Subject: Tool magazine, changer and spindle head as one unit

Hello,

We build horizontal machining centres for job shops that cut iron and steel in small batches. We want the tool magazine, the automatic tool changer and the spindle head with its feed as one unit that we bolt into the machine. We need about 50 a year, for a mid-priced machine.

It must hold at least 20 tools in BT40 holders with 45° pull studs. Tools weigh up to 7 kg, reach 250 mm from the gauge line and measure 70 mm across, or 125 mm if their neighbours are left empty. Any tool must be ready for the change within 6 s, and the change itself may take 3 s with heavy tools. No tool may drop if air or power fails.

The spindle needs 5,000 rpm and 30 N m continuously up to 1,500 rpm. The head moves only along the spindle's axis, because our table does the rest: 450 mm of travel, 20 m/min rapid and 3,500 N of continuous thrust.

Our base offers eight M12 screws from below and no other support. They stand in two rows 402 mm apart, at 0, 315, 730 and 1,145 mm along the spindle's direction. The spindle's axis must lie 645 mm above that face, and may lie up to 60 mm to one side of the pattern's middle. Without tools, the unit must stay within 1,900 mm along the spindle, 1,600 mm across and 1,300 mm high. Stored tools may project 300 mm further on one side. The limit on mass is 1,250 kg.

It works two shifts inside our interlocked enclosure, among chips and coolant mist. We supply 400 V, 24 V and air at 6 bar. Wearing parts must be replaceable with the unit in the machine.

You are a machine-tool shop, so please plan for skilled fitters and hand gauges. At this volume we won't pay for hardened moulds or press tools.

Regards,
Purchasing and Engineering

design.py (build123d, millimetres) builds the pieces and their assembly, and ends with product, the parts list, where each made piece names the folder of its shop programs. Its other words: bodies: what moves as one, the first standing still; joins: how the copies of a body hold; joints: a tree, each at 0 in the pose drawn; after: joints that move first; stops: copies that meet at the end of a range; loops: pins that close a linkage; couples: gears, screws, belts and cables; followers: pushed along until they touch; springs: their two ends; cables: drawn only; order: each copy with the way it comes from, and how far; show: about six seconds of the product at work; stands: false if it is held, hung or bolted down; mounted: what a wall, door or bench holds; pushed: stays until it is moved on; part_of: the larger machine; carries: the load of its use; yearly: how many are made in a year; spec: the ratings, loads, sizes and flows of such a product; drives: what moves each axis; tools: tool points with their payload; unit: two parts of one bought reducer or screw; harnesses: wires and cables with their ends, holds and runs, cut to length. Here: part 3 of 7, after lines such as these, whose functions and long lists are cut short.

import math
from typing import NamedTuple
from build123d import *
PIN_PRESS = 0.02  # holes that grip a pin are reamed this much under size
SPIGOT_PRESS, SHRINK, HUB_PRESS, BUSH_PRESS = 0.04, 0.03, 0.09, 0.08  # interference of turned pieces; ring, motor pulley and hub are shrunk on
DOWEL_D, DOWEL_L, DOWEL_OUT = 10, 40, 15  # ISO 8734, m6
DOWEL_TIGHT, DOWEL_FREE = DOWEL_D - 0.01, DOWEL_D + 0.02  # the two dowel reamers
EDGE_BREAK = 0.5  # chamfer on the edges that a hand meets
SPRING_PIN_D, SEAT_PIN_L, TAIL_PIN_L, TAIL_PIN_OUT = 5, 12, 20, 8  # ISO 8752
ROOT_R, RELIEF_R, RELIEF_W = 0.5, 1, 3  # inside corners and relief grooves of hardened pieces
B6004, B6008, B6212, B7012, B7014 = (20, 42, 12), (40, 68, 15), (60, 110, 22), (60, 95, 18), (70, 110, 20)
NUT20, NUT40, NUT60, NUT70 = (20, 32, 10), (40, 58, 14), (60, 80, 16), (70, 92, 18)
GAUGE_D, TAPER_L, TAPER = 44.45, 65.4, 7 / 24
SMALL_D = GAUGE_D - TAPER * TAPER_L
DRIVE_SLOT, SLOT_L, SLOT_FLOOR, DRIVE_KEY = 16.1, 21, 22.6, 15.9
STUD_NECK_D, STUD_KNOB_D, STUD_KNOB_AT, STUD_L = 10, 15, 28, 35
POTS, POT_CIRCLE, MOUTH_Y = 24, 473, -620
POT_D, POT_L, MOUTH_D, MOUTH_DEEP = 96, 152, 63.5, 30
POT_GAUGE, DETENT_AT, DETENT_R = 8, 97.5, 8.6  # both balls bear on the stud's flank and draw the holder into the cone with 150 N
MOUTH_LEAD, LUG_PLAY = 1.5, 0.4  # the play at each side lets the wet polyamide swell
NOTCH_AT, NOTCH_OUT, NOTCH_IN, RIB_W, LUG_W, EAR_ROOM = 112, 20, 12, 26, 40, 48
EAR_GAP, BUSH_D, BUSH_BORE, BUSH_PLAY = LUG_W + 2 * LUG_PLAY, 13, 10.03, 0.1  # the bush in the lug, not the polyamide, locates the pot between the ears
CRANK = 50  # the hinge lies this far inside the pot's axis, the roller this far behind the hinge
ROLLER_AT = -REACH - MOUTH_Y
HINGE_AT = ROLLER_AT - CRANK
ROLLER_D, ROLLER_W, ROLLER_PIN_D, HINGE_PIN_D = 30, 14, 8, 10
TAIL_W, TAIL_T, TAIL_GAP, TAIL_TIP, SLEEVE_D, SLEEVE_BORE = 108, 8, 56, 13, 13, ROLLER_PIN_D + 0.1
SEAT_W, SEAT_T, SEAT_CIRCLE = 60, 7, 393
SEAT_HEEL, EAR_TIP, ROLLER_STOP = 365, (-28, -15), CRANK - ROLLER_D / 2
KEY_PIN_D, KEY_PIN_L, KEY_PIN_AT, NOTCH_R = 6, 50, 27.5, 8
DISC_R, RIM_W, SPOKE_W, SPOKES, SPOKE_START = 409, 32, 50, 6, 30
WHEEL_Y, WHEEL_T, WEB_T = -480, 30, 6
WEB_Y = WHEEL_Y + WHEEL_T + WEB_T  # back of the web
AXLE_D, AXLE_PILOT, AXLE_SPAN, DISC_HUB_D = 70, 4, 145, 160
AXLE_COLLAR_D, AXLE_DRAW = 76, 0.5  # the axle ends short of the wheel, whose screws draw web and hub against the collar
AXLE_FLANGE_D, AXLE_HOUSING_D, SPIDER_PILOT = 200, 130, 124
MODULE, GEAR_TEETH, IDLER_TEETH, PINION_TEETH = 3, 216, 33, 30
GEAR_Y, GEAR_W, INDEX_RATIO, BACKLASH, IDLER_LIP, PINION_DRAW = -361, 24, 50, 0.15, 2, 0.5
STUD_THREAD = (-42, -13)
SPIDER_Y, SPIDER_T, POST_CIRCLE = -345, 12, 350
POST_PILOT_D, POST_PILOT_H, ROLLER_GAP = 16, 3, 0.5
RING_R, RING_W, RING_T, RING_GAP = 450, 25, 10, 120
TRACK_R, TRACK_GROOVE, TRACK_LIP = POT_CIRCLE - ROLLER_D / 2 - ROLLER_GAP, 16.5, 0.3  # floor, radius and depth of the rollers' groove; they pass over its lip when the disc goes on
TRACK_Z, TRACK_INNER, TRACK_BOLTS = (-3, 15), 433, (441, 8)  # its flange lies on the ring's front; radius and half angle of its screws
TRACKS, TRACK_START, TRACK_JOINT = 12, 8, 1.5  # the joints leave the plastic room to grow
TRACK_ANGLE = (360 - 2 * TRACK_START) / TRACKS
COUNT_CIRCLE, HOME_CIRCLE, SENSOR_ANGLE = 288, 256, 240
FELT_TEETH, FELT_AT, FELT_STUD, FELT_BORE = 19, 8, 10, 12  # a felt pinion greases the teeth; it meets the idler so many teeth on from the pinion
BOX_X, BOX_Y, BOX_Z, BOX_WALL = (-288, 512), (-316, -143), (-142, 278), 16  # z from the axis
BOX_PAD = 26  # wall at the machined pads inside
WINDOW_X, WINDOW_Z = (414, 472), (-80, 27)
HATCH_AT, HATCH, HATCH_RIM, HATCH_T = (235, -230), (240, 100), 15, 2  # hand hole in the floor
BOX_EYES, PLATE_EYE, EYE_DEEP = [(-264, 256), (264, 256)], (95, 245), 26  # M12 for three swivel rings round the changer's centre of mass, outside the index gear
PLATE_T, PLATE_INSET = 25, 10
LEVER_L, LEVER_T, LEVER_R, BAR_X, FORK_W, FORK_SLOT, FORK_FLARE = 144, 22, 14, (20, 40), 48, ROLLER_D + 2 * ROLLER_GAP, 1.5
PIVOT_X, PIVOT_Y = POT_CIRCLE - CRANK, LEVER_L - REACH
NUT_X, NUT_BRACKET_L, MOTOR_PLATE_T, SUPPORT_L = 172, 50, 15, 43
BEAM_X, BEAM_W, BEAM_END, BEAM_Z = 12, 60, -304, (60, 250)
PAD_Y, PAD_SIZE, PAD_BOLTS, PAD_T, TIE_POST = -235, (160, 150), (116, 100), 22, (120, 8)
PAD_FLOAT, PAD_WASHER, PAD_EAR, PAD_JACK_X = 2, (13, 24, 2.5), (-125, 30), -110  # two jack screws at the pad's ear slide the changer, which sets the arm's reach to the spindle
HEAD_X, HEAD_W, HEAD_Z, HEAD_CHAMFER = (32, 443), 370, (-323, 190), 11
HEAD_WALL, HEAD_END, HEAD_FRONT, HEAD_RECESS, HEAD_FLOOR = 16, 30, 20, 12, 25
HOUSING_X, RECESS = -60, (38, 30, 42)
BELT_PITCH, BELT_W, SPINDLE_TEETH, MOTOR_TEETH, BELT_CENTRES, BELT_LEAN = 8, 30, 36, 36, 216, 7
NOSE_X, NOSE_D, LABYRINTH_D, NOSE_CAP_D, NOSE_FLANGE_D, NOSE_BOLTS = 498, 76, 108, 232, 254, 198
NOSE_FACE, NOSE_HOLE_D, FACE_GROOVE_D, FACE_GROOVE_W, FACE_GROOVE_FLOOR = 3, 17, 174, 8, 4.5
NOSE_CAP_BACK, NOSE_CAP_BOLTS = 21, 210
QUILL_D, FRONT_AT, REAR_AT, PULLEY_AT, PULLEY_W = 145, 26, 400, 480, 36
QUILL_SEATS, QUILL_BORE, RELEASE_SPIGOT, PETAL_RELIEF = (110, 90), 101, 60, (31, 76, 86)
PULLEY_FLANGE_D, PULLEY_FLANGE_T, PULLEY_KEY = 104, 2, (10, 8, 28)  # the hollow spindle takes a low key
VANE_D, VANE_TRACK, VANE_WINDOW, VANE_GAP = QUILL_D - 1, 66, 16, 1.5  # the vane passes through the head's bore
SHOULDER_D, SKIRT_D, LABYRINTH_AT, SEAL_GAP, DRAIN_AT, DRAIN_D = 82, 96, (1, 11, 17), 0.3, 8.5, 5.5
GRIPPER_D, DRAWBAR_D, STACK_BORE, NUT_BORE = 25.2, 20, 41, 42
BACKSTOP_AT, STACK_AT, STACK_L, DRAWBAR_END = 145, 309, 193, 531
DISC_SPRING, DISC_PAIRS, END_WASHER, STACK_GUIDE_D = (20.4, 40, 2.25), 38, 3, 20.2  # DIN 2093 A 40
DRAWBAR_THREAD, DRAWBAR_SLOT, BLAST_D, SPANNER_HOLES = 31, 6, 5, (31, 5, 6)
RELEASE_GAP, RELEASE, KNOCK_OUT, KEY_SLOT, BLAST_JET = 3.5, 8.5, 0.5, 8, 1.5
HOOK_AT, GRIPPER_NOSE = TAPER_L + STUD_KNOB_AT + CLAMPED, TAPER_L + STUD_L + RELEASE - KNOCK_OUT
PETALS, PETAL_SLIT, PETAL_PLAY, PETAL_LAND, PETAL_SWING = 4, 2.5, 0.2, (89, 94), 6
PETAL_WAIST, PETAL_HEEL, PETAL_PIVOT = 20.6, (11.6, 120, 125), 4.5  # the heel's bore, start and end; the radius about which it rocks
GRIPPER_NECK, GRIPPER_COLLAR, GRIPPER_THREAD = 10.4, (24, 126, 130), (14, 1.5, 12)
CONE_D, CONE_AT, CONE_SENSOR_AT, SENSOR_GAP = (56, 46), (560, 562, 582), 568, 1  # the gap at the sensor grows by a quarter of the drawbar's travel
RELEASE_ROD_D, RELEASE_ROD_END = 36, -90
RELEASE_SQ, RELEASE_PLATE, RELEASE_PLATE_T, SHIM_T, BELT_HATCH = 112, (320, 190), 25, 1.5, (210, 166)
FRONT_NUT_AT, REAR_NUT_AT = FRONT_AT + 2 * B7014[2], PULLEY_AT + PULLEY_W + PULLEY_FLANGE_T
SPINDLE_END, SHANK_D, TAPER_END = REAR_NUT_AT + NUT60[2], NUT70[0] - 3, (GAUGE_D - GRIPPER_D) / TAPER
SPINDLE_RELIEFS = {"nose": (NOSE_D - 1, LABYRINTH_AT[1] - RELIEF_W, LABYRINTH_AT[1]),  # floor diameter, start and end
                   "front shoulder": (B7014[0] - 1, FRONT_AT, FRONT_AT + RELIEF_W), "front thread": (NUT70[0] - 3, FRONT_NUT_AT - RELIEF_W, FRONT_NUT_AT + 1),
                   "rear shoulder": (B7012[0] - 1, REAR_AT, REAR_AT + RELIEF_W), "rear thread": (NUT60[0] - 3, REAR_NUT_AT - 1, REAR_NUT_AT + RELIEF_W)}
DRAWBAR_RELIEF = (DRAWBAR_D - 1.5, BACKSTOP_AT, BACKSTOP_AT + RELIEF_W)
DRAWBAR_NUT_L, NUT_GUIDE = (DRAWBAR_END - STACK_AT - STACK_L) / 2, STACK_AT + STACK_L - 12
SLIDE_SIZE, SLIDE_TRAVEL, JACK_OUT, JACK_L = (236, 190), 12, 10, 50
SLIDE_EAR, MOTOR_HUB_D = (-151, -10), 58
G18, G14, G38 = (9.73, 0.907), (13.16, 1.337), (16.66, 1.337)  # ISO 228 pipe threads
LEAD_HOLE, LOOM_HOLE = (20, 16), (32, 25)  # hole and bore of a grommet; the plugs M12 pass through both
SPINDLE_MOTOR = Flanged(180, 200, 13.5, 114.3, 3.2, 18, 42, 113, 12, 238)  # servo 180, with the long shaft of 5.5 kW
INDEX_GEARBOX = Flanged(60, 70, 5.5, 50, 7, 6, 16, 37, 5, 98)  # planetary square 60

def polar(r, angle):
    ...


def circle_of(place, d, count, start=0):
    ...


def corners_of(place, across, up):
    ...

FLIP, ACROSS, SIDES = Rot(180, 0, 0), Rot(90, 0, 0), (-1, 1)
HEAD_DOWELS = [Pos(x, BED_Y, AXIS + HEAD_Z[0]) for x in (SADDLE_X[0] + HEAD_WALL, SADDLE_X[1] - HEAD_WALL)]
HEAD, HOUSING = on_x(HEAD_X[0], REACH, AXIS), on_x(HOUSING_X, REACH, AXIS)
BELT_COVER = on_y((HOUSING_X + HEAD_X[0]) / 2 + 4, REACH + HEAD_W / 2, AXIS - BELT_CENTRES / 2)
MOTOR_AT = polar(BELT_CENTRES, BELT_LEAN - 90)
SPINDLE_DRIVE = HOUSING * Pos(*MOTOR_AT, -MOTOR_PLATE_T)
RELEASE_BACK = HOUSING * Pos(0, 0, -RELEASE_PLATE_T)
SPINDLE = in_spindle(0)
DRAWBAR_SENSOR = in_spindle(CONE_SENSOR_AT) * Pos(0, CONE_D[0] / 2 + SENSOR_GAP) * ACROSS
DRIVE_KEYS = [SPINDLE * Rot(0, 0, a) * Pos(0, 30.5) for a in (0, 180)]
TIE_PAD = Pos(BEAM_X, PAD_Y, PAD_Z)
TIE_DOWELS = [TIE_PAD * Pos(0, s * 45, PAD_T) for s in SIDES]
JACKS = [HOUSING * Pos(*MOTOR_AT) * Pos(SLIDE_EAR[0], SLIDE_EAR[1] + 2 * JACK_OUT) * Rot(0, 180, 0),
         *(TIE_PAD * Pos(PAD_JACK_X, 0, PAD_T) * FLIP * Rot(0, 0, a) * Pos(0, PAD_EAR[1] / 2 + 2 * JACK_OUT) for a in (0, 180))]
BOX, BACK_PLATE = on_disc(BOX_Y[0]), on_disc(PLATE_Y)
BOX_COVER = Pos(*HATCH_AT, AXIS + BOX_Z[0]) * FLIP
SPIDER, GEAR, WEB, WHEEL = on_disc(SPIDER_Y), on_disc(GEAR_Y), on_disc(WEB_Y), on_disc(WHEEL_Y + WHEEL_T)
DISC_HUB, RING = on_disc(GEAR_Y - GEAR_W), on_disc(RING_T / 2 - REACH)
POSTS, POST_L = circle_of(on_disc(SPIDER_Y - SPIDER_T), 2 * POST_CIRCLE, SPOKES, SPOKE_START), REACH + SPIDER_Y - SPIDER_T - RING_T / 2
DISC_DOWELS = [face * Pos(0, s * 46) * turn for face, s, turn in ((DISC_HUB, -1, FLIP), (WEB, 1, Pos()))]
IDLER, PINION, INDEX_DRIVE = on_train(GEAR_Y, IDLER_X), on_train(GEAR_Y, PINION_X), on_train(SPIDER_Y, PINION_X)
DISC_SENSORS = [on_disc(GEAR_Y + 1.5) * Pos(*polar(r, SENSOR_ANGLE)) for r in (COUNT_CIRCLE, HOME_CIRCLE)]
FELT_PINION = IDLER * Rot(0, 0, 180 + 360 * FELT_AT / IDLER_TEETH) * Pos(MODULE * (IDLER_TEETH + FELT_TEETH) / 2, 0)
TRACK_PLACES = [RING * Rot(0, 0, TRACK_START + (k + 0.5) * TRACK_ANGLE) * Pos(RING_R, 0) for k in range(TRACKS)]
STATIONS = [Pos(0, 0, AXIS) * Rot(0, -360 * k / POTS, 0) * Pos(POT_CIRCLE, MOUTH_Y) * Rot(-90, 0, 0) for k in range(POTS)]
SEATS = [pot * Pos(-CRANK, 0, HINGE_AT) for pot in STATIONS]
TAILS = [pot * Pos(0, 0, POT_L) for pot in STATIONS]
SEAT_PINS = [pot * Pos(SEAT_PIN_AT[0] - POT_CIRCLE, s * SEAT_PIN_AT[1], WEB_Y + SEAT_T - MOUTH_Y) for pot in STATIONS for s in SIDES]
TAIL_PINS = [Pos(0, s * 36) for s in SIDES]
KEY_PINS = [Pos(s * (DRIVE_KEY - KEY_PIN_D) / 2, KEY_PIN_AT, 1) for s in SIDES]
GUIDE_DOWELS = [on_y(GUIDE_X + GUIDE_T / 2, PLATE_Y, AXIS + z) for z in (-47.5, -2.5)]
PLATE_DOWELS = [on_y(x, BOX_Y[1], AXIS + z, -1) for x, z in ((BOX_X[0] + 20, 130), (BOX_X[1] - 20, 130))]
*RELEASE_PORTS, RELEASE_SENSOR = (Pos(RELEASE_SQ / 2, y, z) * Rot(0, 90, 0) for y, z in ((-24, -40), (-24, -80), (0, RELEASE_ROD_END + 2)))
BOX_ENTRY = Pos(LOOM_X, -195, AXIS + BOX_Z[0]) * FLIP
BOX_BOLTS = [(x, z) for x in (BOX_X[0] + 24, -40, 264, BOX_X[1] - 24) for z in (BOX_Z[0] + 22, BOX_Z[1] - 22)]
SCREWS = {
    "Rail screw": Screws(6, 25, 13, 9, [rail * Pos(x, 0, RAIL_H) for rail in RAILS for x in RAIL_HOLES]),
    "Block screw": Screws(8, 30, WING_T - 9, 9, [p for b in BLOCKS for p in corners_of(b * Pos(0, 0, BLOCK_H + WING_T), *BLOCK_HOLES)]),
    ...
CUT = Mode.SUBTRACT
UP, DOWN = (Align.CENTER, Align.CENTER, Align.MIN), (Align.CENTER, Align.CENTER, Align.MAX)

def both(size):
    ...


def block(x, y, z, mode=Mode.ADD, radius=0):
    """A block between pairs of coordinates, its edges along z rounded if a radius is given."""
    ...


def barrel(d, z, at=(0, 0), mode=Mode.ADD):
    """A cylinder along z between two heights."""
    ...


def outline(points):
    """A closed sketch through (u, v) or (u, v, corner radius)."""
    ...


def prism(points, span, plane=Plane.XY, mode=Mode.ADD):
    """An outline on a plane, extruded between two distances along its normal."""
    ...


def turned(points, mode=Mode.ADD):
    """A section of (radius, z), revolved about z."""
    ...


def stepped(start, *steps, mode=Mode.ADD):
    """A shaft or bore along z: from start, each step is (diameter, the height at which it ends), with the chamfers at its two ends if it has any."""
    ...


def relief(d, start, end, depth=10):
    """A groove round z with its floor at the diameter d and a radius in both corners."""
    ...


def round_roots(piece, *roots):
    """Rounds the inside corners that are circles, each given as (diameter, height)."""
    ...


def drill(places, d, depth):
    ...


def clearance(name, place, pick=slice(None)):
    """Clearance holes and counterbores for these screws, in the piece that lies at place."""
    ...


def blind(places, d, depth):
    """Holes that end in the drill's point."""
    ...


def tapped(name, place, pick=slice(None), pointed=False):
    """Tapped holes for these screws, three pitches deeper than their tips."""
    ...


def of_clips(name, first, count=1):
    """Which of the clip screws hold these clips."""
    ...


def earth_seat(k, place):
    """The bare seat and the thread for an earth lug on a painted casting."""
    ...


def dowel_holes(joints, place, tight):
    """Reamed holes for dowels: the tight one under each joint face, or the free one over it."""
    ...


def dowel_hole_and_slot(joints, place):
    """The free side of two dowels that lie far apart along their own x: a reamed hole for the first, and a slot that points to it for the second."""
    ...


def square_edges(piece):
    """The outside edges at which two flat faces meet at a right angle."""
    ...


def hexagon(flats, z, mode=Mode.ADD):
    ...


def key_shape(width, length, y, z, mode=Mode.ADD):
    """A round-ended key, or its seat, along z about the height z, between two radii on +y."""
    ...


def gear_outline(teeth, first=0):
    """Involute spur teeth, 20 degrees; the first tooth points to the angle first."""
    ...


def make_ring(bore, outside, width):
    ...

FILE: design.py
def make_tie_pad():  # its holes take lifting eyes until the box goes on; the reach is set with a gauge in claw and spindle and half the tools' weight in the pots
    x, y, (end, ear) = PAD_SIZE[0] / 2, PAD_SIZE[1] / 2, PAD_EAR
    half = [(x, y, 12), (-x, y, 12), (-x, ear / 2, 3), (end, ear / 2, 3)]
    with BuildPart() as pad:
        prism(half + [(u, -v, r) for u, v, r in half[::-1]], (0, PAD_T))
        drill(corners_of(Pos(0, 0, PAD_T), *PAD_BOLTS), SCREWS["Tie pad screw"].d + 2 * PAD_FLOAT, PAD_T)
        dowel_holes(TIE_DOWELS, TIE_PAD, tight=True)
    return pad.part


# ---------------------------------------------------------------- head and spindle
def head_section():
    side, (low, top) = HEAD_W / 2, HEAD_Z
    return [(-side, low), (side, low), (side, top - HEAD_CHAMFER), (side - HEAD_CHAMFER, top), (HEAD_CHAMFER - side, top), (-side, top - HEAD_CHAMFER)]


def make_head():  # it is lifted by a sling through the spindle's bore
    length, inside = HEAD_X[1] - HEAD_X[0], HEAD_W - 2 * HEAD_WALL
    with BuildPart(mode=Mode.PRIVATE) as room:  # cored round the spindle's tube
        block(both(inside), (HEAD_Z[0] + HEAD_FLOOR, HEAD_Z[1] - HEAD_WALL), (HEAD_END, length - HEAD_FRONT))
        barrel(QUILL_D + 42, (0, length), mode=CUT)
        fillet(room.edges().filter_by(lambda edge: edge.geom_type == GeomType.CIRCLE or abs(edge.center().X) != QUILL_D / 2 + 21), 10)
    with BuildPart() as head:
        prism(head_section(), (0, length))
        chamfer(square_edges(head), EDGE_BREAK)
        add(room.part, mode=CUT)
        block(both(inside), both(14), (110, length - 110))  # ribs
        block(both(14), (0, HEAD_Z[1] - HEAD_WALL), (110, length - 110))
        stepped(0, (QUILL_D, QUILL_SEATS[0]), (QUILL_D + 6, length - QUILL_SEATS[1]), (QUILL_D, length), mode=CUT)
        block(both(300), (-290, 160), (0, HEAD_RECESS), CUT, 30)  # only the rim of the rear wall is machined
        block(both(280), (-285, -115), (0, HEAD_END), CUT, 25)  # core openings
        for s in SIDES:
            barrel(70, (0, HEAD_END), (s * 110, 115), CUT)
        for name in ("Head screw", "Quill screw", "Housing screw"):
            tapped(name, HEAD)
        drill([HEAD.inverse() * seat * FLIP for seat in SCREWS["Nose cap screw"].places], 13, 8)  # room for the heads of the cartridge's screws
        dowel_hole_and_slot(HEAD_DOWELS, HEAD)
    return head.part


def make_belt_housing():
    length, side = HEAD_X[0] - HOUSING_X, HEAD_W / 2
    inner, low, top = side - 14, HEAD_Z[0] + 14, HEAD_Z[1] - 14
    half = [(inner - 30, low, 8), (inner - 30, low + 42, 8), (inner, low + 42, 8), (inner, top - 42, 8), (inner - 30, top - 42, 8), (inner - 30, top, 8)]
    with BuildPart() as housing:
        prism(head_section(), (0, length))
        chamfer(housing.edges().group_by(Axis.Z)[0], 4)
        for s in SIDES:  # recesses for the corner screws
            for z in (HEAD_Z[0], HEAD_Z[1]):
                block((s * (side - RECESS[1]), s * (side + RECESS[1])), (z - RECESS[2], z + RECESS[2]), (0, RECESS[0]), CUT, 8)
        prism(half + [(-p[0], *p[1:]) for p in half[::-1]], (HEAD_WALL, length), mode=CUT)  # belt room
        fillet(housing.edges().filter_by_position(Axis.Z, HEAD_WALL, HEAD_WALL), 5)
        for s in SIDES:  # pads lead the release plate's pull into the side walls
            block((s * 125, s * (inner + 10)), both(RELEASE_PLATE[1] + 30), (HEAD_WALL, 34), radius=8)
        block(*map(both, BELT_HATCH), (0, HEAD_WALL), CUT, 50)  # with the release plate off, a new belt goes in here over the vane
        barrel(120, (0, HEAD_WALL), MOTOR_AT, CUT)
        with BuildSketch(Plane(HOUSING.inverse() * BELT_COVER)):  # hand hole, which also takes a sling
            RectangleRounded(52, 200, 12)
        extrude(amount=-HEAD_WALL, mode=CUT)
        clearance("Housing screw", HOUSING)
        for name in ("Release plate screw", "Motor slide screw", "Belt cover screw", "Chain arm screw", "Hose bracket screw"):
            tapped(name, HOUSING)
        tapped("Jack block screw", HOUSING, slice(2))
        tapped("Clip screw", HOUSING, of_clips("Lead clip", 0, 2))
        earth_seat(1, HOUSING)
    return housing.part


def make_belt_cover():
    with BuildPart() as cover:
        block(both(76), both(244), (0, 2), radius=6)
        clearance("Belt cover screw", BELT_COVER)
    return cover.part

def make_motor_slide():  # servo 180 input; the slots take up the belt
    with BuildPart() as plate:
        x, y, (jack, top) = SLIDE_SIZE[0] / 2, SLIDE_SIZE[1] / 2, SLIDE_EAR
        prism([(x, y, 10), (-x, y, 10), (-x, top, 5), (jack - 14, top, 5), (jack - 14, top - 25, 10), (-x, -y, 10), (x, -y, 10)], (0, MOTOR_PLATE_T))
        stepped(0, (SPINDLE_MOTOR.spigot, MOTOR_PLATE_T, 0.5, 0), mode=CUT)
        with BuildSketch():
            with Locations(*[tuple((SPINDLE_DRIVE.inverse() * p).position)[:2] for p in SCREWS["Motor slide screw"].places]):
                SlotCenterToCenter(SLIDE_TRAVEL, 11, rotation=90)
        extrude(amount=MOTOR_PLATE_T, mode=CUT)
        tapped("Spindle motor screw", SPINDLE_DRIVE)
    return plate.part


def make_jack_block():  # its screw pushes the motor slide down to tension the belt, or the changer along its pad
    with BuildPart() as jack:
        block(both(54), both(20), (0, 2 * JACK_OUT))
        clearance("Jack block screw", JACKS[0], slice(2))
        drill([Pos(0, -10, JACK_OUT) * ACROSS], 8, 20)  # M8
    return jack.part


def make_quill():  # housing seats 7014 and 7012; closed by the nose cap, it is run in on the bench and goes into the head as a cartridge
    face, rim, end = NOSE_X - HEAD_X[1], NOSE_FLANGE_D / 2, REAR_AT + 50
    with BuildPart() as quill:
        stepped(NOSE_FACE, (NOSE_FLANGE_D, face, 3, 0), (QUILL_D - 1, face + 3), (QUILL_D - 0.03, face + 85, 0, 1), (QUILL_D - 2.03, end - 85), (QUILL_D - 0.03, end, 1, 2))
        stepped(NOSE_FACE, (NOSE_CAP_D + 0.5, NOSE_CAP_BACK), (B7014[1], FRONT_NUT_AT - RELIEF_W, 1, 0), (B7014[1] + 1, FRONT_NUT_AT), (QUILL_BORE, REAR_AT - 12), (B7012[1], end, 3, 1), mode=CUT)
        clearance("Quill screw", SPINDLE)
        clearance("Nose cap screw", SPINDLE)
        drill([Pos(0, -rim, DRAIN_AT) * ACROSS], DRAIN_D, 12)  # drain
        drill([Pos(0, -rim, face - 17) * ACROSS], 12, 24)  # M12 for a lifting eye; once in its seats, the quill is turned drain down
    return quill.part


def make_nose_cap():  # its spigot is fitted at assembly to nip the front bearings' outer rings by 0.02
    front, step, back = LABYRINTH_AT
    with BuildPart() as cap:
        stepped(front, (FACE_GROOVE_D - 2 * FACE_GROOVE_W, NOSE_FACE, EDGE_BREAK, 0), (NOSE_CAP_D, NOSE_CAP_BACK, EDGE_BREAK, EDGE_BREAK), (B7014[1] - 0.1, FRONT_AT, 0, 0.5))
        with BuildSketch():
            Circle(FACE_GROOVE_D / 2)
            Circle(FACE_GROOVE_D / 2 - FACE_GROOVE_W, mode=CUT)
        extrude(amount=FACE_GROOVE_FLOOR, mode=CUT)
        stepped(front, (LABYRINTH_D + 2 * SEAL_GAP, DRAIN_AT - 3, EDGE_BREAK, 0), (LABYRINTH_D + 8, step + 0.5), (SKIRT_D + 2 * SEAL_GAP, back + 0.5), (SHOULDER_D + 2 * SEAL_GAP, FRONT_AT - 2),
                (100, FRONT_AT), mode=CUT)  # labyrinth with its collecting groove
        drill([Pos(0, -NOSE_CAP_D / 2, DRAIN_AT) * ACROSS], DRAIN_D, (NOSE_CAP_D - LABYRINTH_D) / 2 - 3)  # drain
        drill([SPINDLE.inverse() * place * FLIP for place in SCREWS["Quill screw"].places], NOSE_HOLE_D, NOSE_CAP_BACK)  # the quill's screws pass through
        mouths = cap.edges().filter_by(GeomType.CIRCLE).filter_by_position(Axis.Z, NOSE_FACE - 0.01, NOSE_FACE + 0.01)
        chamfer(mouths.filter_by(lambda edge: round(2 * edge.radius) in (NOSE_HOLE_D, FACE_GROOVE_D)), EDGE_BREAK)
        tapped("Nose cap screw", SPINDLE)
    return cap.part


def make_labyrinth_ring():  # only its thin skirt is shrunk on, behind the nose, so the taper stays true; its grooves throw coolant off
    front, step, back = LABYRINTH_AT
    with BuildPart() as ring:
        stepped(front, (LABYRINTH_D, DRAIN_AT - 2), (LABYRINTH_D - 4, DRAIN_AT), (LABYRINTH_D, step), (SKIRT_D, step + 2), (SKIRT_D - 3, step + 4), (SKIRT_D, back))
        stepped(front, (NOSE_D + 0.2, step, 0, 0.5), (SHOULDER_D, back, 0, 0.3), mode=CUT)
    return ring.part


def make_spindle():  # BT40 spindle; shaft seats 7014 and 7012
    guide, (room, start, stop), key_floor = GRIPPER_D / 2, PETAL_RELIEF, B7012[0] / 2 - 5
    ramp = room / 2 - guide
    with BuildPart() as spindle:
        stepped(0, (NOSE_D, LABYRINTH_AT[1], 0.5, 0), (SHOULDER_D + SHRINK, FRONT_AT, 0.5, 0),
                (B7014[0], FRONT_NUT_AT + NUT70[2], 0, 1.5), (SHANK_D, REAR_AT), (B7012[0], SPINDLE_END, 0, 1.5))  # seats and threads
        for groove in SPINDLE_RELIEFS.values():
            relief(*groove)
        turned([(0, 0), (GAUGE_D / 2, 0), (guide, TAPER_END), (guide, start - ramp), (room / 2, start), (room / 2, stop), (guide, stop + ramp),
                (guide, BACKSTOP_AT), (0, BACKSTOP_AT)], CUT)
        stepped(BACKSTOP_AT, (DRAWBAR_D + 0.5, STACK_AT), (STACK_BORE, NUT_GUIDE, 0, 0.5), (NUT_BORE, SPINDLE_END, 0, 1), mode=CUT)
        round_roots(spindle, (GRIPPER_D, BACKSTOP_AT), (STACK_BORE, STACK_AT))
        prism([(-DRIVE_KEY / 2, 0), (-DRIVE_KEY / 2, KEY_SLOT, ROOT_R), (DRIVE_KEY / 2, KEY_SLOT, ROOT_R), (DRIVE_KEY / 2, 0)], both(SHOULDER_D), Plane.XZ, CUT)
        tapped("Drive key screw", SPINDLE, pointed=True)
        key_shape(PULLEY_KEY[0], PULLEY_KEY[2], (key_floor, B7012[0]), PULLEY_AT + PULLEY_W / 2, CUT)
        fillet(spindle.edges().filter_by(Plane.XZ).filter_by_position(Axis.Y, key_floor - 0.01, key_floor + 0.01), ROOT_R)
    return spindle.part


def make_drive_key():
    with BuildPart() as key:
        block(both(DRIVE_KEY), (-7.5, 6.5), both(2 * KEY_SLOT))
        chamfer(key.edges().filter_by(Axis.Y), 1)
        clearance("Drive key screw", DRIVE_KEYS[0], slice(1))
        round_roots(key, (SCREWS["Drive key screw"].counterbore(), SCREWS["Drive key screw"].sink - KEY_SLOT))
    return key.part


def make_pulley_spacer():  # its grooved collar seals the rear bearings
    length, collar = PULLEY_AT - PULLEY_FLANGE_T - REAR_AT - 2 * B7012[2], B7012[1] - 2 * SEAL_GAP
    with BuildPart() as spacer:
        stepped(0, (70, 3), (collar, 6), (collar - 4, 9), (collar, 12), (70, length))
        stepped(0, (B7012[0] + 0.03, length, 0.5, 0.5), mode=CUT)
    return spacer.part


def make_pulley_flange():
    return make_ring(B7012[0] + 0.2, PULLEY_FLANGE_D, PULLEY_FLANGE_T)


def make_orient_vane():  # the belt's rear flange; its window stands before the sensor when the drive keys are upright for a change
    with BuildPart() as vane:
        with BuildSketch():
            Circle(VANE_D / 2)
            Circle(B7012[0] / 2 + 0.1, mode=CUT)
            SlotCenterPoint((0, -VANE_D / 2), (0, -VANE_TRACK), VANE_WINDOW, mode=CUT)
            with PolarLocations(VANE_TRACK - 13, 5, 66, 60):  # these balance the window
                Circle(VANE_WINDOW / 4, mode=CUT)
        extrude(amount=PULLEY_FLANGE_T)
    return vane.part


def pulley_radius(teeth):
    return (BELT_PITCH * teeth / math.pi - 1.37) / 2  # timing pulley 8M


def pulley_body(teeth, bore, key, length, play=0.02):
    with BuildSketch(mode=Mode.PRIVATE) as rim:
        Circle(pulley_radius(teeth))
        with PolarLocations(pulley_radius(teeth) - 0.8, teeth):
            Circle(2.6, mode=CUT)
        fillet(rim.vertices(), 0.8)
    extrude(rim.sketch, PULLEY_W)
    stepped(0, (bore + play, length, 0.5, 0.5), mode=CUT)
    block(both(key), (0, bore / 2 + 3.3), (0, length), CUT)


def make_spindle_pulley():
    with BuildPart() as pulley:
        pulley_body(SPINDLE_TEETH, B7012[0], PULLEY_KEY[0], PULLEY_W)
    return pulley.part


def make_motor_pulley():  # keyed hub 42, shrunk on; the shaft runs right through it
    with BuildPart() as pulley:
        barrel(MOTOR_HUB_D, (PULLEY_W, 2 * PULLEY_W))
        pulley_body(MOTOR_TEETH, SPINDLE_MOTOR.shaft, SPINDLE_MOTOR.key, 2 * PULLEY_W, -SHRINK)
        drill([Pos(0, -MOTOR_HUB_D / 2, 1.5 * PULLEY_W) * ACROSS], 8, 20)  # M8 set screw
    return pulley.part


def make_belt():  # the teeth are left out
    with BuildPart() as belt:
        for grown, mode in ((2.2, Mode.ADD), (0, CUT)):
            small, large = pulley_radius(SPINDLE_TEETH) + grown, pulley_radius(MOTOR_TEETH) + grown
            lean = math.degrees(math.asin((large - small) / BELT_CENTRES))
            (ax, ay), (bx, by) = polar(small, lean), polar(large, lean)
            with BuildSketch():
                with BuildLine():
                    ThreePointArc((ax, ay), (0, small), (-ax, ay))
                    Line((-ax, ay), (-bx, by - BELT_CENTRES))
                    ThreePointArc((-bx, by - BELT_CENTRES), (0, -large - BELT_CENTRES), (bx, by - BELT_CENTRES))
                    Line((bx, by - BELT_CENTRES), (ax, ay))
                make_face()
            extrude(amount=BELT_W, dir=(0, 0, 1), mode=mode)
    return belt.part


def make_gripper_body():  # its shoulder draws the petals by their heels, and its nose knocks the holder free
    (collar, start, end), (d, _, length) = GRIPPER_COLLAR, GRIPPER_THREAD
    with BuildPart() as body:
        stepped(GRIPPER_NOSE, (STUD_KNOB_D, PETAL_HEEL[1], 0.5, 0), (GRIPPER_NECK, start), (collar, end), (d, end + length, 0, 1))
        hexagon(6, (GRIPPER_NOSE, GRIPPER_NOSE + 6), CUT)
        barrel(BLAST_D - 1, (GRIPPER_NOSE, end + length), mode=CUT)
    return body.part


def make_gripper_petal():  # BT40 pull stud, 45 degrees: 9 kN press its hook on the stud's flank with 145 MPa and its land on the bore with 45
    (front, rear), (bore, heel, end) = PETAL_LAND, PETAL_HEEL
    tip, inside, land, waist = STUD_NECK_D / 2 + 0.5, STUD_KNOB_D / 2 + PETAL_PLAY, GRIPPER_D / 2 - 0.02, PETAL_WAIST / 2
    with BuildPart() as petal:
        turned([(tip + 1, front), (land, front), (land, rear), (waist, rear + land - waist), (GRIPPER_COLLAR[0] / 2, end), (bore / 2, end), (bore / 2, heel), (inside, heel),
                (inside, HOOK_AT + PETAL_PLAY), (tip, HOOK_AT + tip - STUD_KNOB_D / 2), (tip, front + 1)])
        apex = Vector(PETAL_SLIT / 2 / math.sin(math.pi / PETALS), 0)
        prism([tuple(apex + polar(GRIPPER_D * abs(s), s * 180 / PETALS))[:2] for s in (-1, 1, 0)], (front, end), mode=Mode.INTERSECT)
    return petal.part


def make_drawbar():  # the disc springs ride on its hardened and ground shank; its thread begins under their end washer
    mouth, (d, pitch, length) = GRIPPER_COLLAR[2], GRIPPER_THREAD
    with BuildPart() as bar:
        stepped(mouth, (GRIPPER_D - 0.08, BACKSTOP_AT, 0.5, 0.5), (STACK_GUIDE_D, STACK_AT + STACK_L - END_WASHER), (DRAWBAR_D, DRAWBAR_END, 0, 1))
        relief(*DRAWBAR_RELIEF)
        blind([Pos(0, 0, mouth) * FLIP], d, length + 3 * pitch)  # M14 x 1.5 for the gripper
        barrel(BLAST_D, (mouth, DRAWBAR_END), mode=CUT)  # air from the release rod blows the taper clean
        with BuildSketch(Plane.XZ):  # holds the bar while the gripper is tightened and the two nuts are locked together
            with Locations((0, DRAWBAR_END)):
                SlotOverall(2 * DRAWBAR_SLOT, DRAWBAR_SLOT, rotation=90)
        extrude(amount=DRAWBAR_D, both=True, mode=CUT)
    return bar.part


def spanner_holes(z):
    circle, d, depth = SPANNER_HOLES
    drill(circle_of(Pos(0, 0, z), circle, 2), d, depth)


def make_drawbar_nut():  # M20 x 1.5
    with BuildPart() as nut:
        stepped(0, (NUT_BORE - 0.1, DRAWBAR_NUT_L, 0.5, 0.5))
        barrel(DRAWBAR_D, (0, DRAWBAR_NUT_L), mode=CUT)
        spanner_holes(DRAWBAR_NUT_L)
    return nut.part


def make_cone_nut():  # M20 x 1.5; it locks the drawbar's nut and takes the release rod, and its cone shows the sensor where the bar stands
    start, body, (rim, cone, end) = DRAWBAR_END - DRAWBAR_NUT_L, NUT_BORE - 0.1, CONE_AT
    with BuildPart() as nut:
        stepped(start, (body, rim, 0.5, 0), (CONE_D[0], cone))
        turned([(0, cone), (CONE_D[0] / 2, cone), (CONE_D[1] / 2, end), (0, end)])
        stepped(start, (DRAWBAR_D, DRAWBAR_END), (DRAWBAR_D + 1, end), mode=CUT)
        spanner_holes(end)
    return nut.part


def make_disc_springs():  # nested in pairs, which face each other in turn
    bore, outside, t = DISC_SPRING
    pitch, seat = (STACK_L - END_WASHER) / DISC_PAIRS, 0.5
    cone = pitch - 2 * t
    with BuildPart() as stack:
        with BuildSketch(Plane.XZ):
            with Locations((bore / 2, 0)):
                Rectangle((outside - bore) / 2, STACK_L, align=Align.MIN)
            for k in range(DISC_PAIRS + 1):
                shut, gaping = (bore / 2 + seat, outside / 2) if k % 2 else (outside / 2 - seat, bore / 2)
                add(outline([(shut, k * pitch), (gaping, k * pitch - cone), (gaping, k * pitch + cone * (k < DISC_PAIRS))]), mode=CUT)
        revolve(axis=Axis.Z)
    return stack.part


def make_ball(d):
    with BuildPart() as ball:
        Sphere(d / 2)
    return ball.part


def make_release_cylinder():
    face = -RELEASE_PLATE_T - SHIM_T
    with BuildPart() as cylinder:
        block(both(RELEASE_SQ), both(RELEASE_SQ), (-105, face), radius=12)
        turned([(0, -105), (72, -105), (77.5, -111), (77.5, -209), (80, -209), (80, -229), (77, -232), (0, -232)])
        with Locations(*circle_of(Pos(0, 0, -232), 136, 6, 30)):  # screw heads of the end cap
            Cylinder(6.5, 8, align=DOWN)
        drill(circle_of(Pos(0, 0, -240) * FLIP, 136, 6, 30), 6, 4)
        barrel(RELEASE_SPIGOT - 0.1, (face, face + 6))
        with Locations(*[Pos(-70, 0, z) * Rot(0, -90, 0) for z in (-123, -213)]):  # exhaust silencers
            Cylinder(8, 38, align=UP)
        stepped(RELEASE_ROD_END - 4, (RELEASE_ROD_D + 0.2, face), (CONE_D[1] + 4, 0), mode=CUT)
        tapped("Release screw", HOUSING)
        drill(RELEASE_PORTS, G14[0], 12.5)
        drill([RELEASE_SENSOR], 8, 40)  # the rod's end leaves this sensor as soon as it starts
    return cylinder.part


def make_release_shim():  # its sheet is chosen at assembly, 1 to 2 thick, so that the drawbar knocks a holder out by 0.5
    with BuildPart() as shim:
        block(both(RELEASE_SQ), both(RELEASE_SQ), (0, SHIM_T), radius=12)
        barrel(RELEASE_SPIGOT + 1, (0, SHIM_T), mode=CUT)
        clearance("Release screw", RELEASE_BACK * FLIP)
    return shim.part


def make_release_plate():  # it closes the belt's hatch, and comes off with the cylinder, its shim and both sensors
    with BuildPart() as plate:
        block(*map(both, RELEASE_PLATE), (0, RELEASE_PLATE_T), radius=12)
        chamfer(plate.edges().filter_by(Plane.XY), EDGE_BREAK)
        stepped(0, (RELEASE_SPIGOT, RELEASE_PLATE_T, 0.5, 0), mode=CUT)
        barrel(12, (0, RELEASE_PLATE_T), (0, -VANE_TRACK), CUT)  # M12 x 1
        mouth = Pos(0, RELEASE_PLATE[1] / 2, DRAWBAR_SENSOR.position.X - RELEASE_BACK.position.X) * Rot(-90, 0, 0)
        drill([mouth], 13, 45)
        drill([mouth], 12, RELEASE_PLATE[1] / 2)  # M12 x 1
        clearance("Release screw", RELEASE_BACK)
        clearance("Release plate screw", RELEASE_BACK)
    return plate.part


def make_release_rod():
    with BuildPart() as rod:
        tip = NOSE_X - CONE_AT[2] - RELEASE_GAP - HOUSING_X
        barrel(RELEASE_ROD_D, (RELEASE_ROD_END, tip))
        stepped(RELEASE_ROD_END, (BLAST_JET, RELEASE_ROD_END + 6), (BLAST_D, tip), mode=CUT)  # at the end of its stroke the piston opens this jet, which passes 140 L/min
    return rod.part


# ---------------------------------------------------------------- box and index drive
def tie_groove():
    """The groove under the box that slides on the tie's two dowels and keeps the arm's shaft parallel to the spindle, as (z, x, radius)."""
    near, far = ((BOX.inverse() * dowel).position.Z - s * (DOWEL_D / 2 + PAD_FLOAT + 1) for dowel, s in zip(TIE_DOWELS, SIDES))
    return [(z, BEAM_X + s * DOWEL_FREE / 2, 4) for z, s in ((far, -1), (near, -1), (near, 1), (far, 1))]


def make_box():
    depth = BOX_Y[1] - BOX_Y[0]
    with BuildPart() as box:
        block(BOX_X, BOX_Z, (-depth, 0))
        chamfer(box.edges(), EDGE_BREAK)
        block((BOX_X[0] + BOX_WALL, BOX_X[1] - BOX_WALL), (BOX_Z[0] + BOX_WALL, BOX_Z[1] - BOX_WALL), (-depth, -BOX_WALL), CUT, 6)
        fillet(box.edges().filter_by_position(Axis.Z, -BOX_WALL, -BOX_WALL), 5)
        for at in BOX_BOLTS:  # screw bosses, pads and ribs
            barrel(32, (-depth, -BOX_WALL), at)
        for at in BOX_EYES:  # in two of these bosses
            barrel(12, (-EYE_DEEP, 0), at, CUT)
        barrel(200, (-BOX_PAD, -BOX_WALL))
        block((0, WINDOW_X[0] - 12), both(120), (-BOX_PAD, -BOX_WALL), radius=10)
        block((BOX_X[0] + BOX_WALL, BOX_X[1] - BOX_WALL), (124, 136), (-50, -BOX_WALL))
        for dowel in PLATE_DOWELS:
            barrel(28, (-depth, -BOX_WALL), tuple((BOX.inverse() * dowel).position)[:2])
        block([BEAM_X + x for x in both(PAD_SIZE[0])], (BOX_Z[0] + 2, BOX_Z[0] + 36), (-depth + 15, -BOX_WALL), radius=8)  # foot on the tie
        drill([BOX.inverse() * BOX_ENTRY], LOOM_HOLE[0], BOX_WALL)  # entry of the tilt cylinder's lines
        block(WINDOW_X, WINDOW_Z, (-BOX_WALL, 0), CUT, 3)
        drill([Pos(sum(WINDOW_X) / 2, BOX_Z[0], -3 * BOX_WALL) * ACROSS], 14, BOX_WALL)  # drains what the window lets in
        barrel(AXLE_HOUSING_D, (-BOX_PAD, 0), mode=CUT)  # it also takes a sling
        with BuildSketch(Plane(BOX.inverse() * BOX_COVER)):  # hand hole for the tilt cylinder's throttles, switches and pins
            RectangleRounded(*HATCH, 20)
        extrude(amount=-40, mode=CUT)
        for name in ("Back plate screw", "Box cover screw", "Spider screw", "Lever bracket screw", "Anchor screw", "Tie pad screw"):
            tapped(name, BOX)
        tapped("Pair clamp screw", BOX, slice(1, 2))
        tapped("Clip screw", BOX, of_clips("Loom clip", 0, 2))
        earth_seat(2, BOX)
        tapped("Jack block screw", BOX, slice(2, 6))
        dowel_hole_and_slot(PLATE_DOWELS, BOX)
        prism([(x, z, r) for z, x, r in tie_groove()], (-BOX_Z[0], -BOX_Z[0] - DOWEL_OUT - 2), Plane.XZ, CUT)
    return box.part


def make_box_cover():
    with BuildPart() as cover:
        block(*(both(size + 2 * HATCH_RIM) for size in HATCH), (0, HATCH_T), radius=6)
        clearance("Box cover screw", BOX_COVER)
    return cover.part


def make_back_plate():
    (left, right), (low, top) = ((a + PLATE_INSET, b - PLATE_INSET) for a, b in (BOX_X, BOX_Z))
    with BuildPart() as plate:
        block((left, right), (low, top), (0, PLATE_T))
        chamfer(plate.edges().filter_by(Plane.XY), EDGE_BREAK)
        chamfer(plate.edges().filter_by(Axis.Z), EDGE_BREAK)
        for name in ("Back plate screw", "Guide screw", "Cylinder screw"):
            clearance(name, BACK_PLATE)
        tapped("Arm rail screw", BACK_PLATE)
        tapped("Clip screw", BACK_PLATE, of_clips("Loom clip", 4, 2))
        dowel_holes(GUIDE_DOWELS + PLATE_DOWELS, BACK_PLATE, tight=True)
        barrel(12, (0, PLATE_T), PLATE_EYE, CUT)
    return plate.part


def make_axle_housing():  # housing seats 6212; its pilots centre it in the box and the spider on it
    with BuildPart() as housing:
        stepped(SPIDER_T - 2, (SPIDER_PILOT - 0.04, 0, 1, 0), (AXLE_FLANGE_D, SPIDER_Y - BOX_Y[0], 1, 1), (AXLE_HOUSING_D - 0.04, -AXLE_SPAN, 0, 2))
        stepped(SPIDER_T - 2, (B6212[1] - 0.02, -B6212[2], 1, 0), (100, B6212[2] - AXLE_SPAN), (B6212[1] - 0.02, -AXLE_SPAN, 0, 1), mode=CUT)
        clearance("Spider screw", SPIDER)
    return housing.part


def make_axle():  # shaft seats 6212
    end = SPIDER_Y - WHEEL_Y - WHEEL_T + AXLE_PILOT
    with BuildPart() as axle:
        stepped(-AXLE_SPAN - NUT60[2] - 2, (NUT60[0], -AXLE_SPAN - 3, 1.5, 0), (57, 1 - AXLE_SPAN), (B6212[0], 0), (AXLE_COLLAR_D, SPIDER_Y - GEAR_Y + GEAR_W, 2, 0),
                (AXLE_D, end - AXLE_PILOT - 1), (AXLE_D - 0.08, end - AXLE_DRAW, 0, 1))
        tapped("Wheel screw", SPIDER)
    return axle.part


def make_axle_spacer():
    return make_ring(B6212[0] + 0.2, AXLE_D, AXLE_SPAN - 2 * B6212[2])


def make_spider():  # carries the guide ring and the index drive
    felt, idler, pinion = (tuple((SPIDER.inverse() * gear).position)[:2] for gear in (FELT_PINION, IDLER, PINION))
    with BuildPart() as spider:
        with BuildSketch():
            Circle(115)
            with PolarLocations(POST_CIRCLE / 2, SPOKES, SPOKE_START):
                SlotCenterToCenter(POST_CIRCLE, 40)
            SlotCenterPoint(Vector(pinion) / 2, pinion, 96)
            SlotCenterPoint(polar(COUNT_CIRCLE / 2, SENSOR_ANGLE), polar(COUNT_CIRCLE, SENSOR_ANGLE), 32)
            SlotCenterPoint((Vector(idler) + felt) / 2, felt, 32)
        extrude(amount=SPIDER_T)
        barrel(FELT_STUD, (0, SPIDER_T), felt, CUT)  # M10
        barrel(SPIDER_PILOT, (0, SPIDER_T), mode=CUT)
        barrel(INDEX_GEARBOX.spigot + 0.03, (0, SPIDER_T), pinion, CUT)
        barrel(B6004[0] + 0.03, (0, SPIDER_T), idler, CUT)
        drill([SPIDER.inverse() * p for p in DISC_SENSORS], 12, 20)  # M12 x 1
        clearance("Spider screw", SPIDER)
        clearance("Post screw", SPIDER)
        drill([SPIDER.inverse() * post for post in POSTS], POST_PILOT_D, POST_PILOT_H + 0.5)
        tapped("Index gearbox screw", SPIDER)
    return spider.part


def make_ring_post():  # its pilots centre the guide ring on the spider
    with BuildPart() as post:
        stepped(-POST_PILOT_H, (POST_PILOT_D - 0.05, 0, 0.5, 0), (25, POST_L), (POST_PILOT_D - 0.05, POST_L + POST_PILOT_H, 0, 0.5))
        tapped("Post screw", POSTS[0], slice(1))
        tapped("Ring screw", POSTS[0], slice(1))
    return post.part


def make_guide_ring():  # its machined rim carries the rollers' track, so only the pot at the gap can tilt
    inner = RING_R - RING_W
    with BuildPart() as ring:
        with BuildSketch():
            Circle(RING_R)
            Circle(inner, mode=CUT)
            with PolarLocations((POST_CIRCLE + inner) / 2, SPOKES, SPOKE_START):
                SlotCenterToCenter(inner - POST_CIRCLE + 4, 30)
        extrude(amount=RING_T)
        block((inner - 10, RING_R), both(RING_GAP), (0, RING_T), CUT)
        drill([RING.inverse() * post * Pos(0, 0, POST_L) * FLIP for post in POSTS], POST_PILOT_D, POST_PILOT_H + 0.5)
        clearance("Ring screw", RING)
        drill([RING.inverse() * place for place in SCREWS["Track screw"].places], SCREWS["Track screw"].d, TRACK_Z[1])  # M5
    return ring.part


def track_groove():
    """The centre of the track's groove, as (radius, z): a pot that tips by its play brings its roller to the middle of the floor."""
    return TRACK_R + TRACK_GROOVE, RING_T / 2 - ROLLER_GAP


def make_track_segment():  # a wear strip that runs dry; its groove spreads the 250 N of a roller with an 8 kg tool to 8 MPa
    (back, front), top = TRACK_Z, TRACK_R + TRACK_LIP
    angle = TRACK_ANGLE - math.degrees(TRACK_JOINT / RING_R)
    with BuildPart() as segment:
        with BuildSketch(Plane(Pos(-RING_R, 0) * Rot(0, 0, -angle / 2) * ACROSS)):
            add(outline([(RING_R, back), (top, back), (top, front), (TRACK_INNER, front), (TRACK_INNER, RING_T), (RING_R, RING_T)]))
            with Locations(track_groove()):
                Circle(TRACK_GROOVE, mode=CUT)
        revolve(axis=Axis((-RING_R, 0, 0), (0, 0, 1)), revolution_arc=angle)
        clearance("Track screw", TRACK_PLACES[0], slice(2))
    return segment.part


def dish_gear():
    """The cast recess and windows of the index gear."""
    turned([(84, GEAR_W + 6), (88, 10, 4), (302, 10, 4), (306, GEAR_W + 6)], CUT)
    drill(circle_of(Pos(0, 0, GEAR_W), 340, SPOKES), 130, 2 * GEAR_W)

def make_index_gear():
    face = Pos(0, 0, GEAR_W)
    with BuildPart() as gear:
        extrude(gear_outline(GEAR_TEETH), GEAR_W)
        dish_gear()
        drill([*circle_of(face, 2 * COUNT_CIRCLE, POTS), face * Pos(*polar(HOME_CIRCLE, SENSOR_ANGLE))], 16, GEAR_W)  # marks for the count and home sensors
        barrel(AXLE_COLLAR_D + 0.03, (0, GEAR_W), mode=CUT)
        clearance("Gear screw", GEAR)
        dowel_holes(DISC_DOWELS[:1], GEAR, tight=False)
    return gear.part


def make_idler():  # its bearings are pressed in up to the lip
    with BuildPart() as gear:
        extrude(Pos(0, 0, -IDLER_LIP) * gear_outline(IDLER_TEETH), GEAR_W + IDLER_LIP)
        stepped(-IDLER_LIP, (38, 0), (B6004[1] - 0.02, GEAR_W, 0, 0.5), mode=CUT)
    return gear.part


def make_idler_stud():  # M20 x 1.5
    with BuildPart() as stud:
        stepped(STUD_THREAD[0], (B6004[0], GEAR_W, 1, 0), (26, GEAR_W + 6, 0, 0.5))
        for s in SIDES:
            block((s * 11, s * 14), both(26), (GEAR_W + 1, GEAR_W + 6), CUT)
    return stud.part


def make_idler_washer():
    return make_ring(B6004[0] + 0.2, 26, SPIDER_Y - SPIDER_T - GEAR_Y)


def make_pinion():  # keyed hub 16, drawn against the shaft's shoulder by its end screw
    with BuildPart() as gear:
        extrude(gear_outline(PINION_TEETH, 180 / PINION_TEETH), GEAR_W)
        shoulder, seat = (z + GEAR_Y - SPIDER_Y for z in (INDEX_GEARBOX.spigot_h + 2, INDEX_GEARBOX.shaft_l + PINION_DRAW))
        barrel(32, (shoulder, 0))
        stepped(shoulder, (INDEX_GEARBOX.shaft, seat, 0.5, 0), (26, GEAR_W), mode=CUT)
        block(both(INDEX_GEARBOX.key), (0, INDEX_GEARBOX.shaft / 2 + 2.3), (shoulder, GEAR_W), CUT)
    return gear.part


def make_felt_pinion():
    with BuildPart() as gear:
        extrude(gear_outline(FELT_TEETH), GEAR_W)
        barrel(FELT_BORE, (0, GEAR_W), mode=CUT)
    return gear.part


def make_felt_axle():  # grease from the nipple in its stud soaks the felt from within
    back = GEAR_Y - SPIDER_Y
    with BuildPart() as axle:
        stepped(back, (FELT_STUD, back + SPIDER_T, 0.6, 0), (20, -0.1), (FELT_BORE - 0.1, GEAR_W + 0.1))
        hexagon(17, (GEAR_W + 0.1, GEAR_W + 5))
        stepped(back, (6, back + 7), (3, GEAR_W / 2 + 2), mode=CUT)
        drill([Pos(0, -FELT_BORE / 2, GEAR_W / 2) * ACROSS], 2.5, FELT_BORE)
    return axle.part


def make_pinion_washer():
    return make_ring(5.5, 25, 5)


# ---------------------------------------------------------------- disc and pots
def make_wheel():
    with BuildPart() as wheel:
        barrel(2 * DISC_R, (0, WHEEL_T))
        with BuildSketch() as windows:
            Circle(DISC_R - RIM_W)
            for k in range(SPOKES // 2):
                Rectangle(2 * DISC_R, SPOKE_W, rotation=SPOKE_START + 360 * k / SPOKES, mode=CUT)
            fillet(windows.vertices(), 6)
        extrude(amount=WHEEL_T, mode=CUT)
        barrel(AXLE_D, (0, AXLE_PILOT), mode=CUT)
        clearance("Wheel screw", WHEEL)
        tapped("Web screw", WHEEL)
        tapped("Gear screw", WHEEL)
        tapped("Seat screw", WHEEL)
        dowel_holes(DISC_DOWELS[1:], WHEEL, tight=False)
    return wheel.part


def make_web():
    with BuildPart() as web:
        barrel(2 * DISC_R, (0, WEB_T))
        barrel(AXLE_D + 0.04, (0, WEB_T), mode=CUT)
        drill([WEB.inverse() * pin for pin in SEAT_PINS], SPRING_PIN_D, SEAT_T + WEB_T)
        clearance("Web screw", WEB)
        clearance("Gear screw", WEB)
        clearance("Seat screw", WEB)
        drill([WEB.inverse() * DISC_DOWELS[1] * FLIP], DOWEL_D + 1, WEB_T)
    return web.part


def make_disc_hub():
    length = GEAR_Y - GEAR_W - WEB_Y
    with BuildPart() as hub:
        stepped(0, (DISC_HUB_D, length, 1, 1))
        stepped(0, (AXLE_D - HUB_PRESS, length, 1, 1), mode=CUT)
        clearance("Gear screw", DISC_HUB)
        drill([DISC_HUB.inverse() * dowel for dowel in DISC_DOWELS], DOWEL_TIGHT, length)
    return hub.part


def pot_lug():
    """The side view of the pot's hinge lug, as (x, z)."""
    return [(-POT_D / 2, HINGE_AT - EAR_ROOM), (-POT_D / 2, HINGE_AT - 21, 9), (-CRANK - 11, HINGE_AT - 8, 8), (-CRANK - 11, HINGE_AT + 11, 10), (-38, HINGE_AT + 11), (-38, HINGE_AT - EAR_ROOM)]


def make_pot():  # takes a BT40 holder: the back of the flange lies in the mouth, the 7:24 taper in the cone, and two pins in a drive slot
    rim = POT_D / 2
    with BuildPart() as pot:
        barrel(POT_D, (0, POT_L))
        for x, out, z, web in ((NOTCH_OUT, rim, NOTCH_AT, RIB_W), (-NOTCH_IN, -rim, HINGE_AT - EAR_ROOM, LUG_W)):
            for s in SIDES:
                prism([(x, POT_L), (x, z, NOTCH_R), (out, z), (out, POT_L)], (s * web / 2, s * rim), Plane.XZ, CUT)  # the corner is rounded
        prism(pot_lug(), both(LUG_W), Plane.XZ)
        stepped(0, (MOUTH_D, MOUTH_DEEP, MOUTH_LEAD, 0), mode=CUT)
        turned([(0, MOUTH_DEEP), ((GAUGE_D - TAPER * (MOUTH_DEEP - POT_GAUGE)) / 2, MOUTH_DEEP), (SMALL_D / 2, POT_GAUGE + TAPER_L),
                (SMALL_D / 2, 82), (8.5, 82), (8.5, 115), (0, 115)], CUT)
        drill([pin * Pos(0, 0, MOUTH_DEEP - 1) * FLIP for pin in KEY_PINS], KEY_PIN_D - 0.1, KEY_PIN_L + 1 - MOUTH_DEEP)
        drill([Pos(rim, 0, DETENT_AT) * Rot(0, 90, 0)], 16, POT_D)  # M16 for the ball plungers
        drill([Pos(-CRANK, -rim, HINGE_AT) * ACROSS], BUSH_D, POT_D)
        blind([Pos(0, 0, POT_L) * pin for pin in TAIL_PINS], SPRING_PIN_D, TAIL_PIN_L - TAIL_PIN_OUT + 1)
        drill([Pos(33, -rim, POT_L - 13) * ACROSS], 12, POT_D)
        tapped("Tail screw", STATIONS[0], slice(2))
    return pot.part


def make_hinge_bush():
    start, end = both(EAR_GAP - BUSH_PLAY)
    with BuildPart() as bush:
        stepped(start, (BUSH_D + BUSH_PRESS, end, 0.3, 0.3))
        barrel(BUSH_BORE, (start, end), mode=CUT)
    return bush.part


def make_pot_seat():  # two spring pins locate it on the web
    rest, rim, heel, back = CRANK - NOTCH_IN, DISC_R + 1 - PIVOT_X, SEAT_HEEL - PIVOT_X, WEB_Y - MOUTH_Y - HINGE_AT
    with BuildPart() as seat:
        block((heel, rim), both(SEAT_W), (back, back + SEAT_T))
        for s in SIDES:  # ears; the stored pot rests on their tips
            prism([(rim, -10, 6), *[(rest, z) for z in EAR_TIP], (-3, ROLLER_STOP), (rim - 22, ROLLER_STOP), (rim - 24, back + SEAT_T), (rim - 24, back), (rim, back)],
                  (s * EAR_GAP / 2, s * SEAT_W / 2), Plane.XZ)
        fillet(seat.edges().filter_by(Axis.X).filter_by_position(Axis.Z, back + SEAT_T, back + SEAT_T).filter_by(lambda edge: abs(edge.center().Y) < LUG_W / 2 + 1), 1)
        block((heel, -2 * CRANK - heel), both(ROLLER_W + 2), (back, ROLLER_STOP))  # the fork clamps the tilted pot's roller on this stop
        fillet(seat.edges().filter_by_position(Axis.Z, back + SEAT_T, back + SEAT_T).filter_by(lambda edge: edge.center().X < rim - 1 and abs(edge.center().Y) < ROLLER_W), 1)
        drill([Pos(0, -SEAT_W / 2) * ACROSS], HINGE_PIN_D - PIN_PRESS, SEAT_W)
        drill([SEATS[0].inverse() * pin for pin in SEAT_PINS[:2]], SPRING_PIN_D, SEAT_T)
        clearance("Seat screw", SEATS[0], slice(2))
    return seat.part


def make_pot_tail():
    pin, cheek = ROLLER_AT - POT_L, TAIL_W / 2 - TAIL_T
    with BuildPart() as tail:
        block(both(2 * NOTCH_IN), both(TAIL_W), (0, TAIL_T))
        for s in SIDES:
            prism([(-10, 0), (10, 0), (10, pin + TAIL_TIP, 8), (-10, pin + TAIL_TIP, 8)], (s * cheek, s * TAIL_W / 2), Plane.XZ)
            block(both(20), (s * TAIL_GAP / 2, s * cheek), (TAIL_T, 20))
            with Locations(Pos(0, s * (TAIL_GAP / 2 + cheek) / 2, pin) * ACROSS):
                Cylinder(9, cheek - TAIL_GAP / 2)
        fillet(tail.edges().filter_by(Plane.XY).filter_by_position(Axis.Z, TAIL_T, TAIL_T).filter_by(lambda edge: abs(edge.center().Y) < cheek and abs(edge.center().X) < NOTCH_IN), 1)
        block(both(2 * NOTCH_IN), both(LEVER_T + 2), (4, TAIL_T), CUT)  # room for the fork
        drill([Pos(0, -TAIL_W / 2, pin) * ACROSS], ROLLER_PIN_D - PIN_PRESS, TAIL_W)
        blind([pin * FLIP for pin in TAIL_PINS], SPRING_PIN_D, TAIL_PIN_OUT + 1)
        clearance("Tail screw", TAILS[0], slice(2))
    return tail.part


def make_roller_sleeve():
    with BuildPart() as sleeve:
        stepped(0.2 - TAIL_GAP / 2, (SLEEVE_D + SPIGOT_PRESS, TAIL_GAP / 2 - 0.2, 0.5, 0.5))
        barrel(SLEEVE_BORE, both(TAIL_GAP), mode=CUT)
    return sleeve.part


def make_roller():
    with BuildPart() as roller:
        barrel(ROLLER_D, both(ROLLER_W))
        chamfer(roller.edges().filter_by(GeomType.CIRCLE), 2)
        barrel(SLEEVE_D, both(ROLLER_W), mode=CUT)
    return roller.part
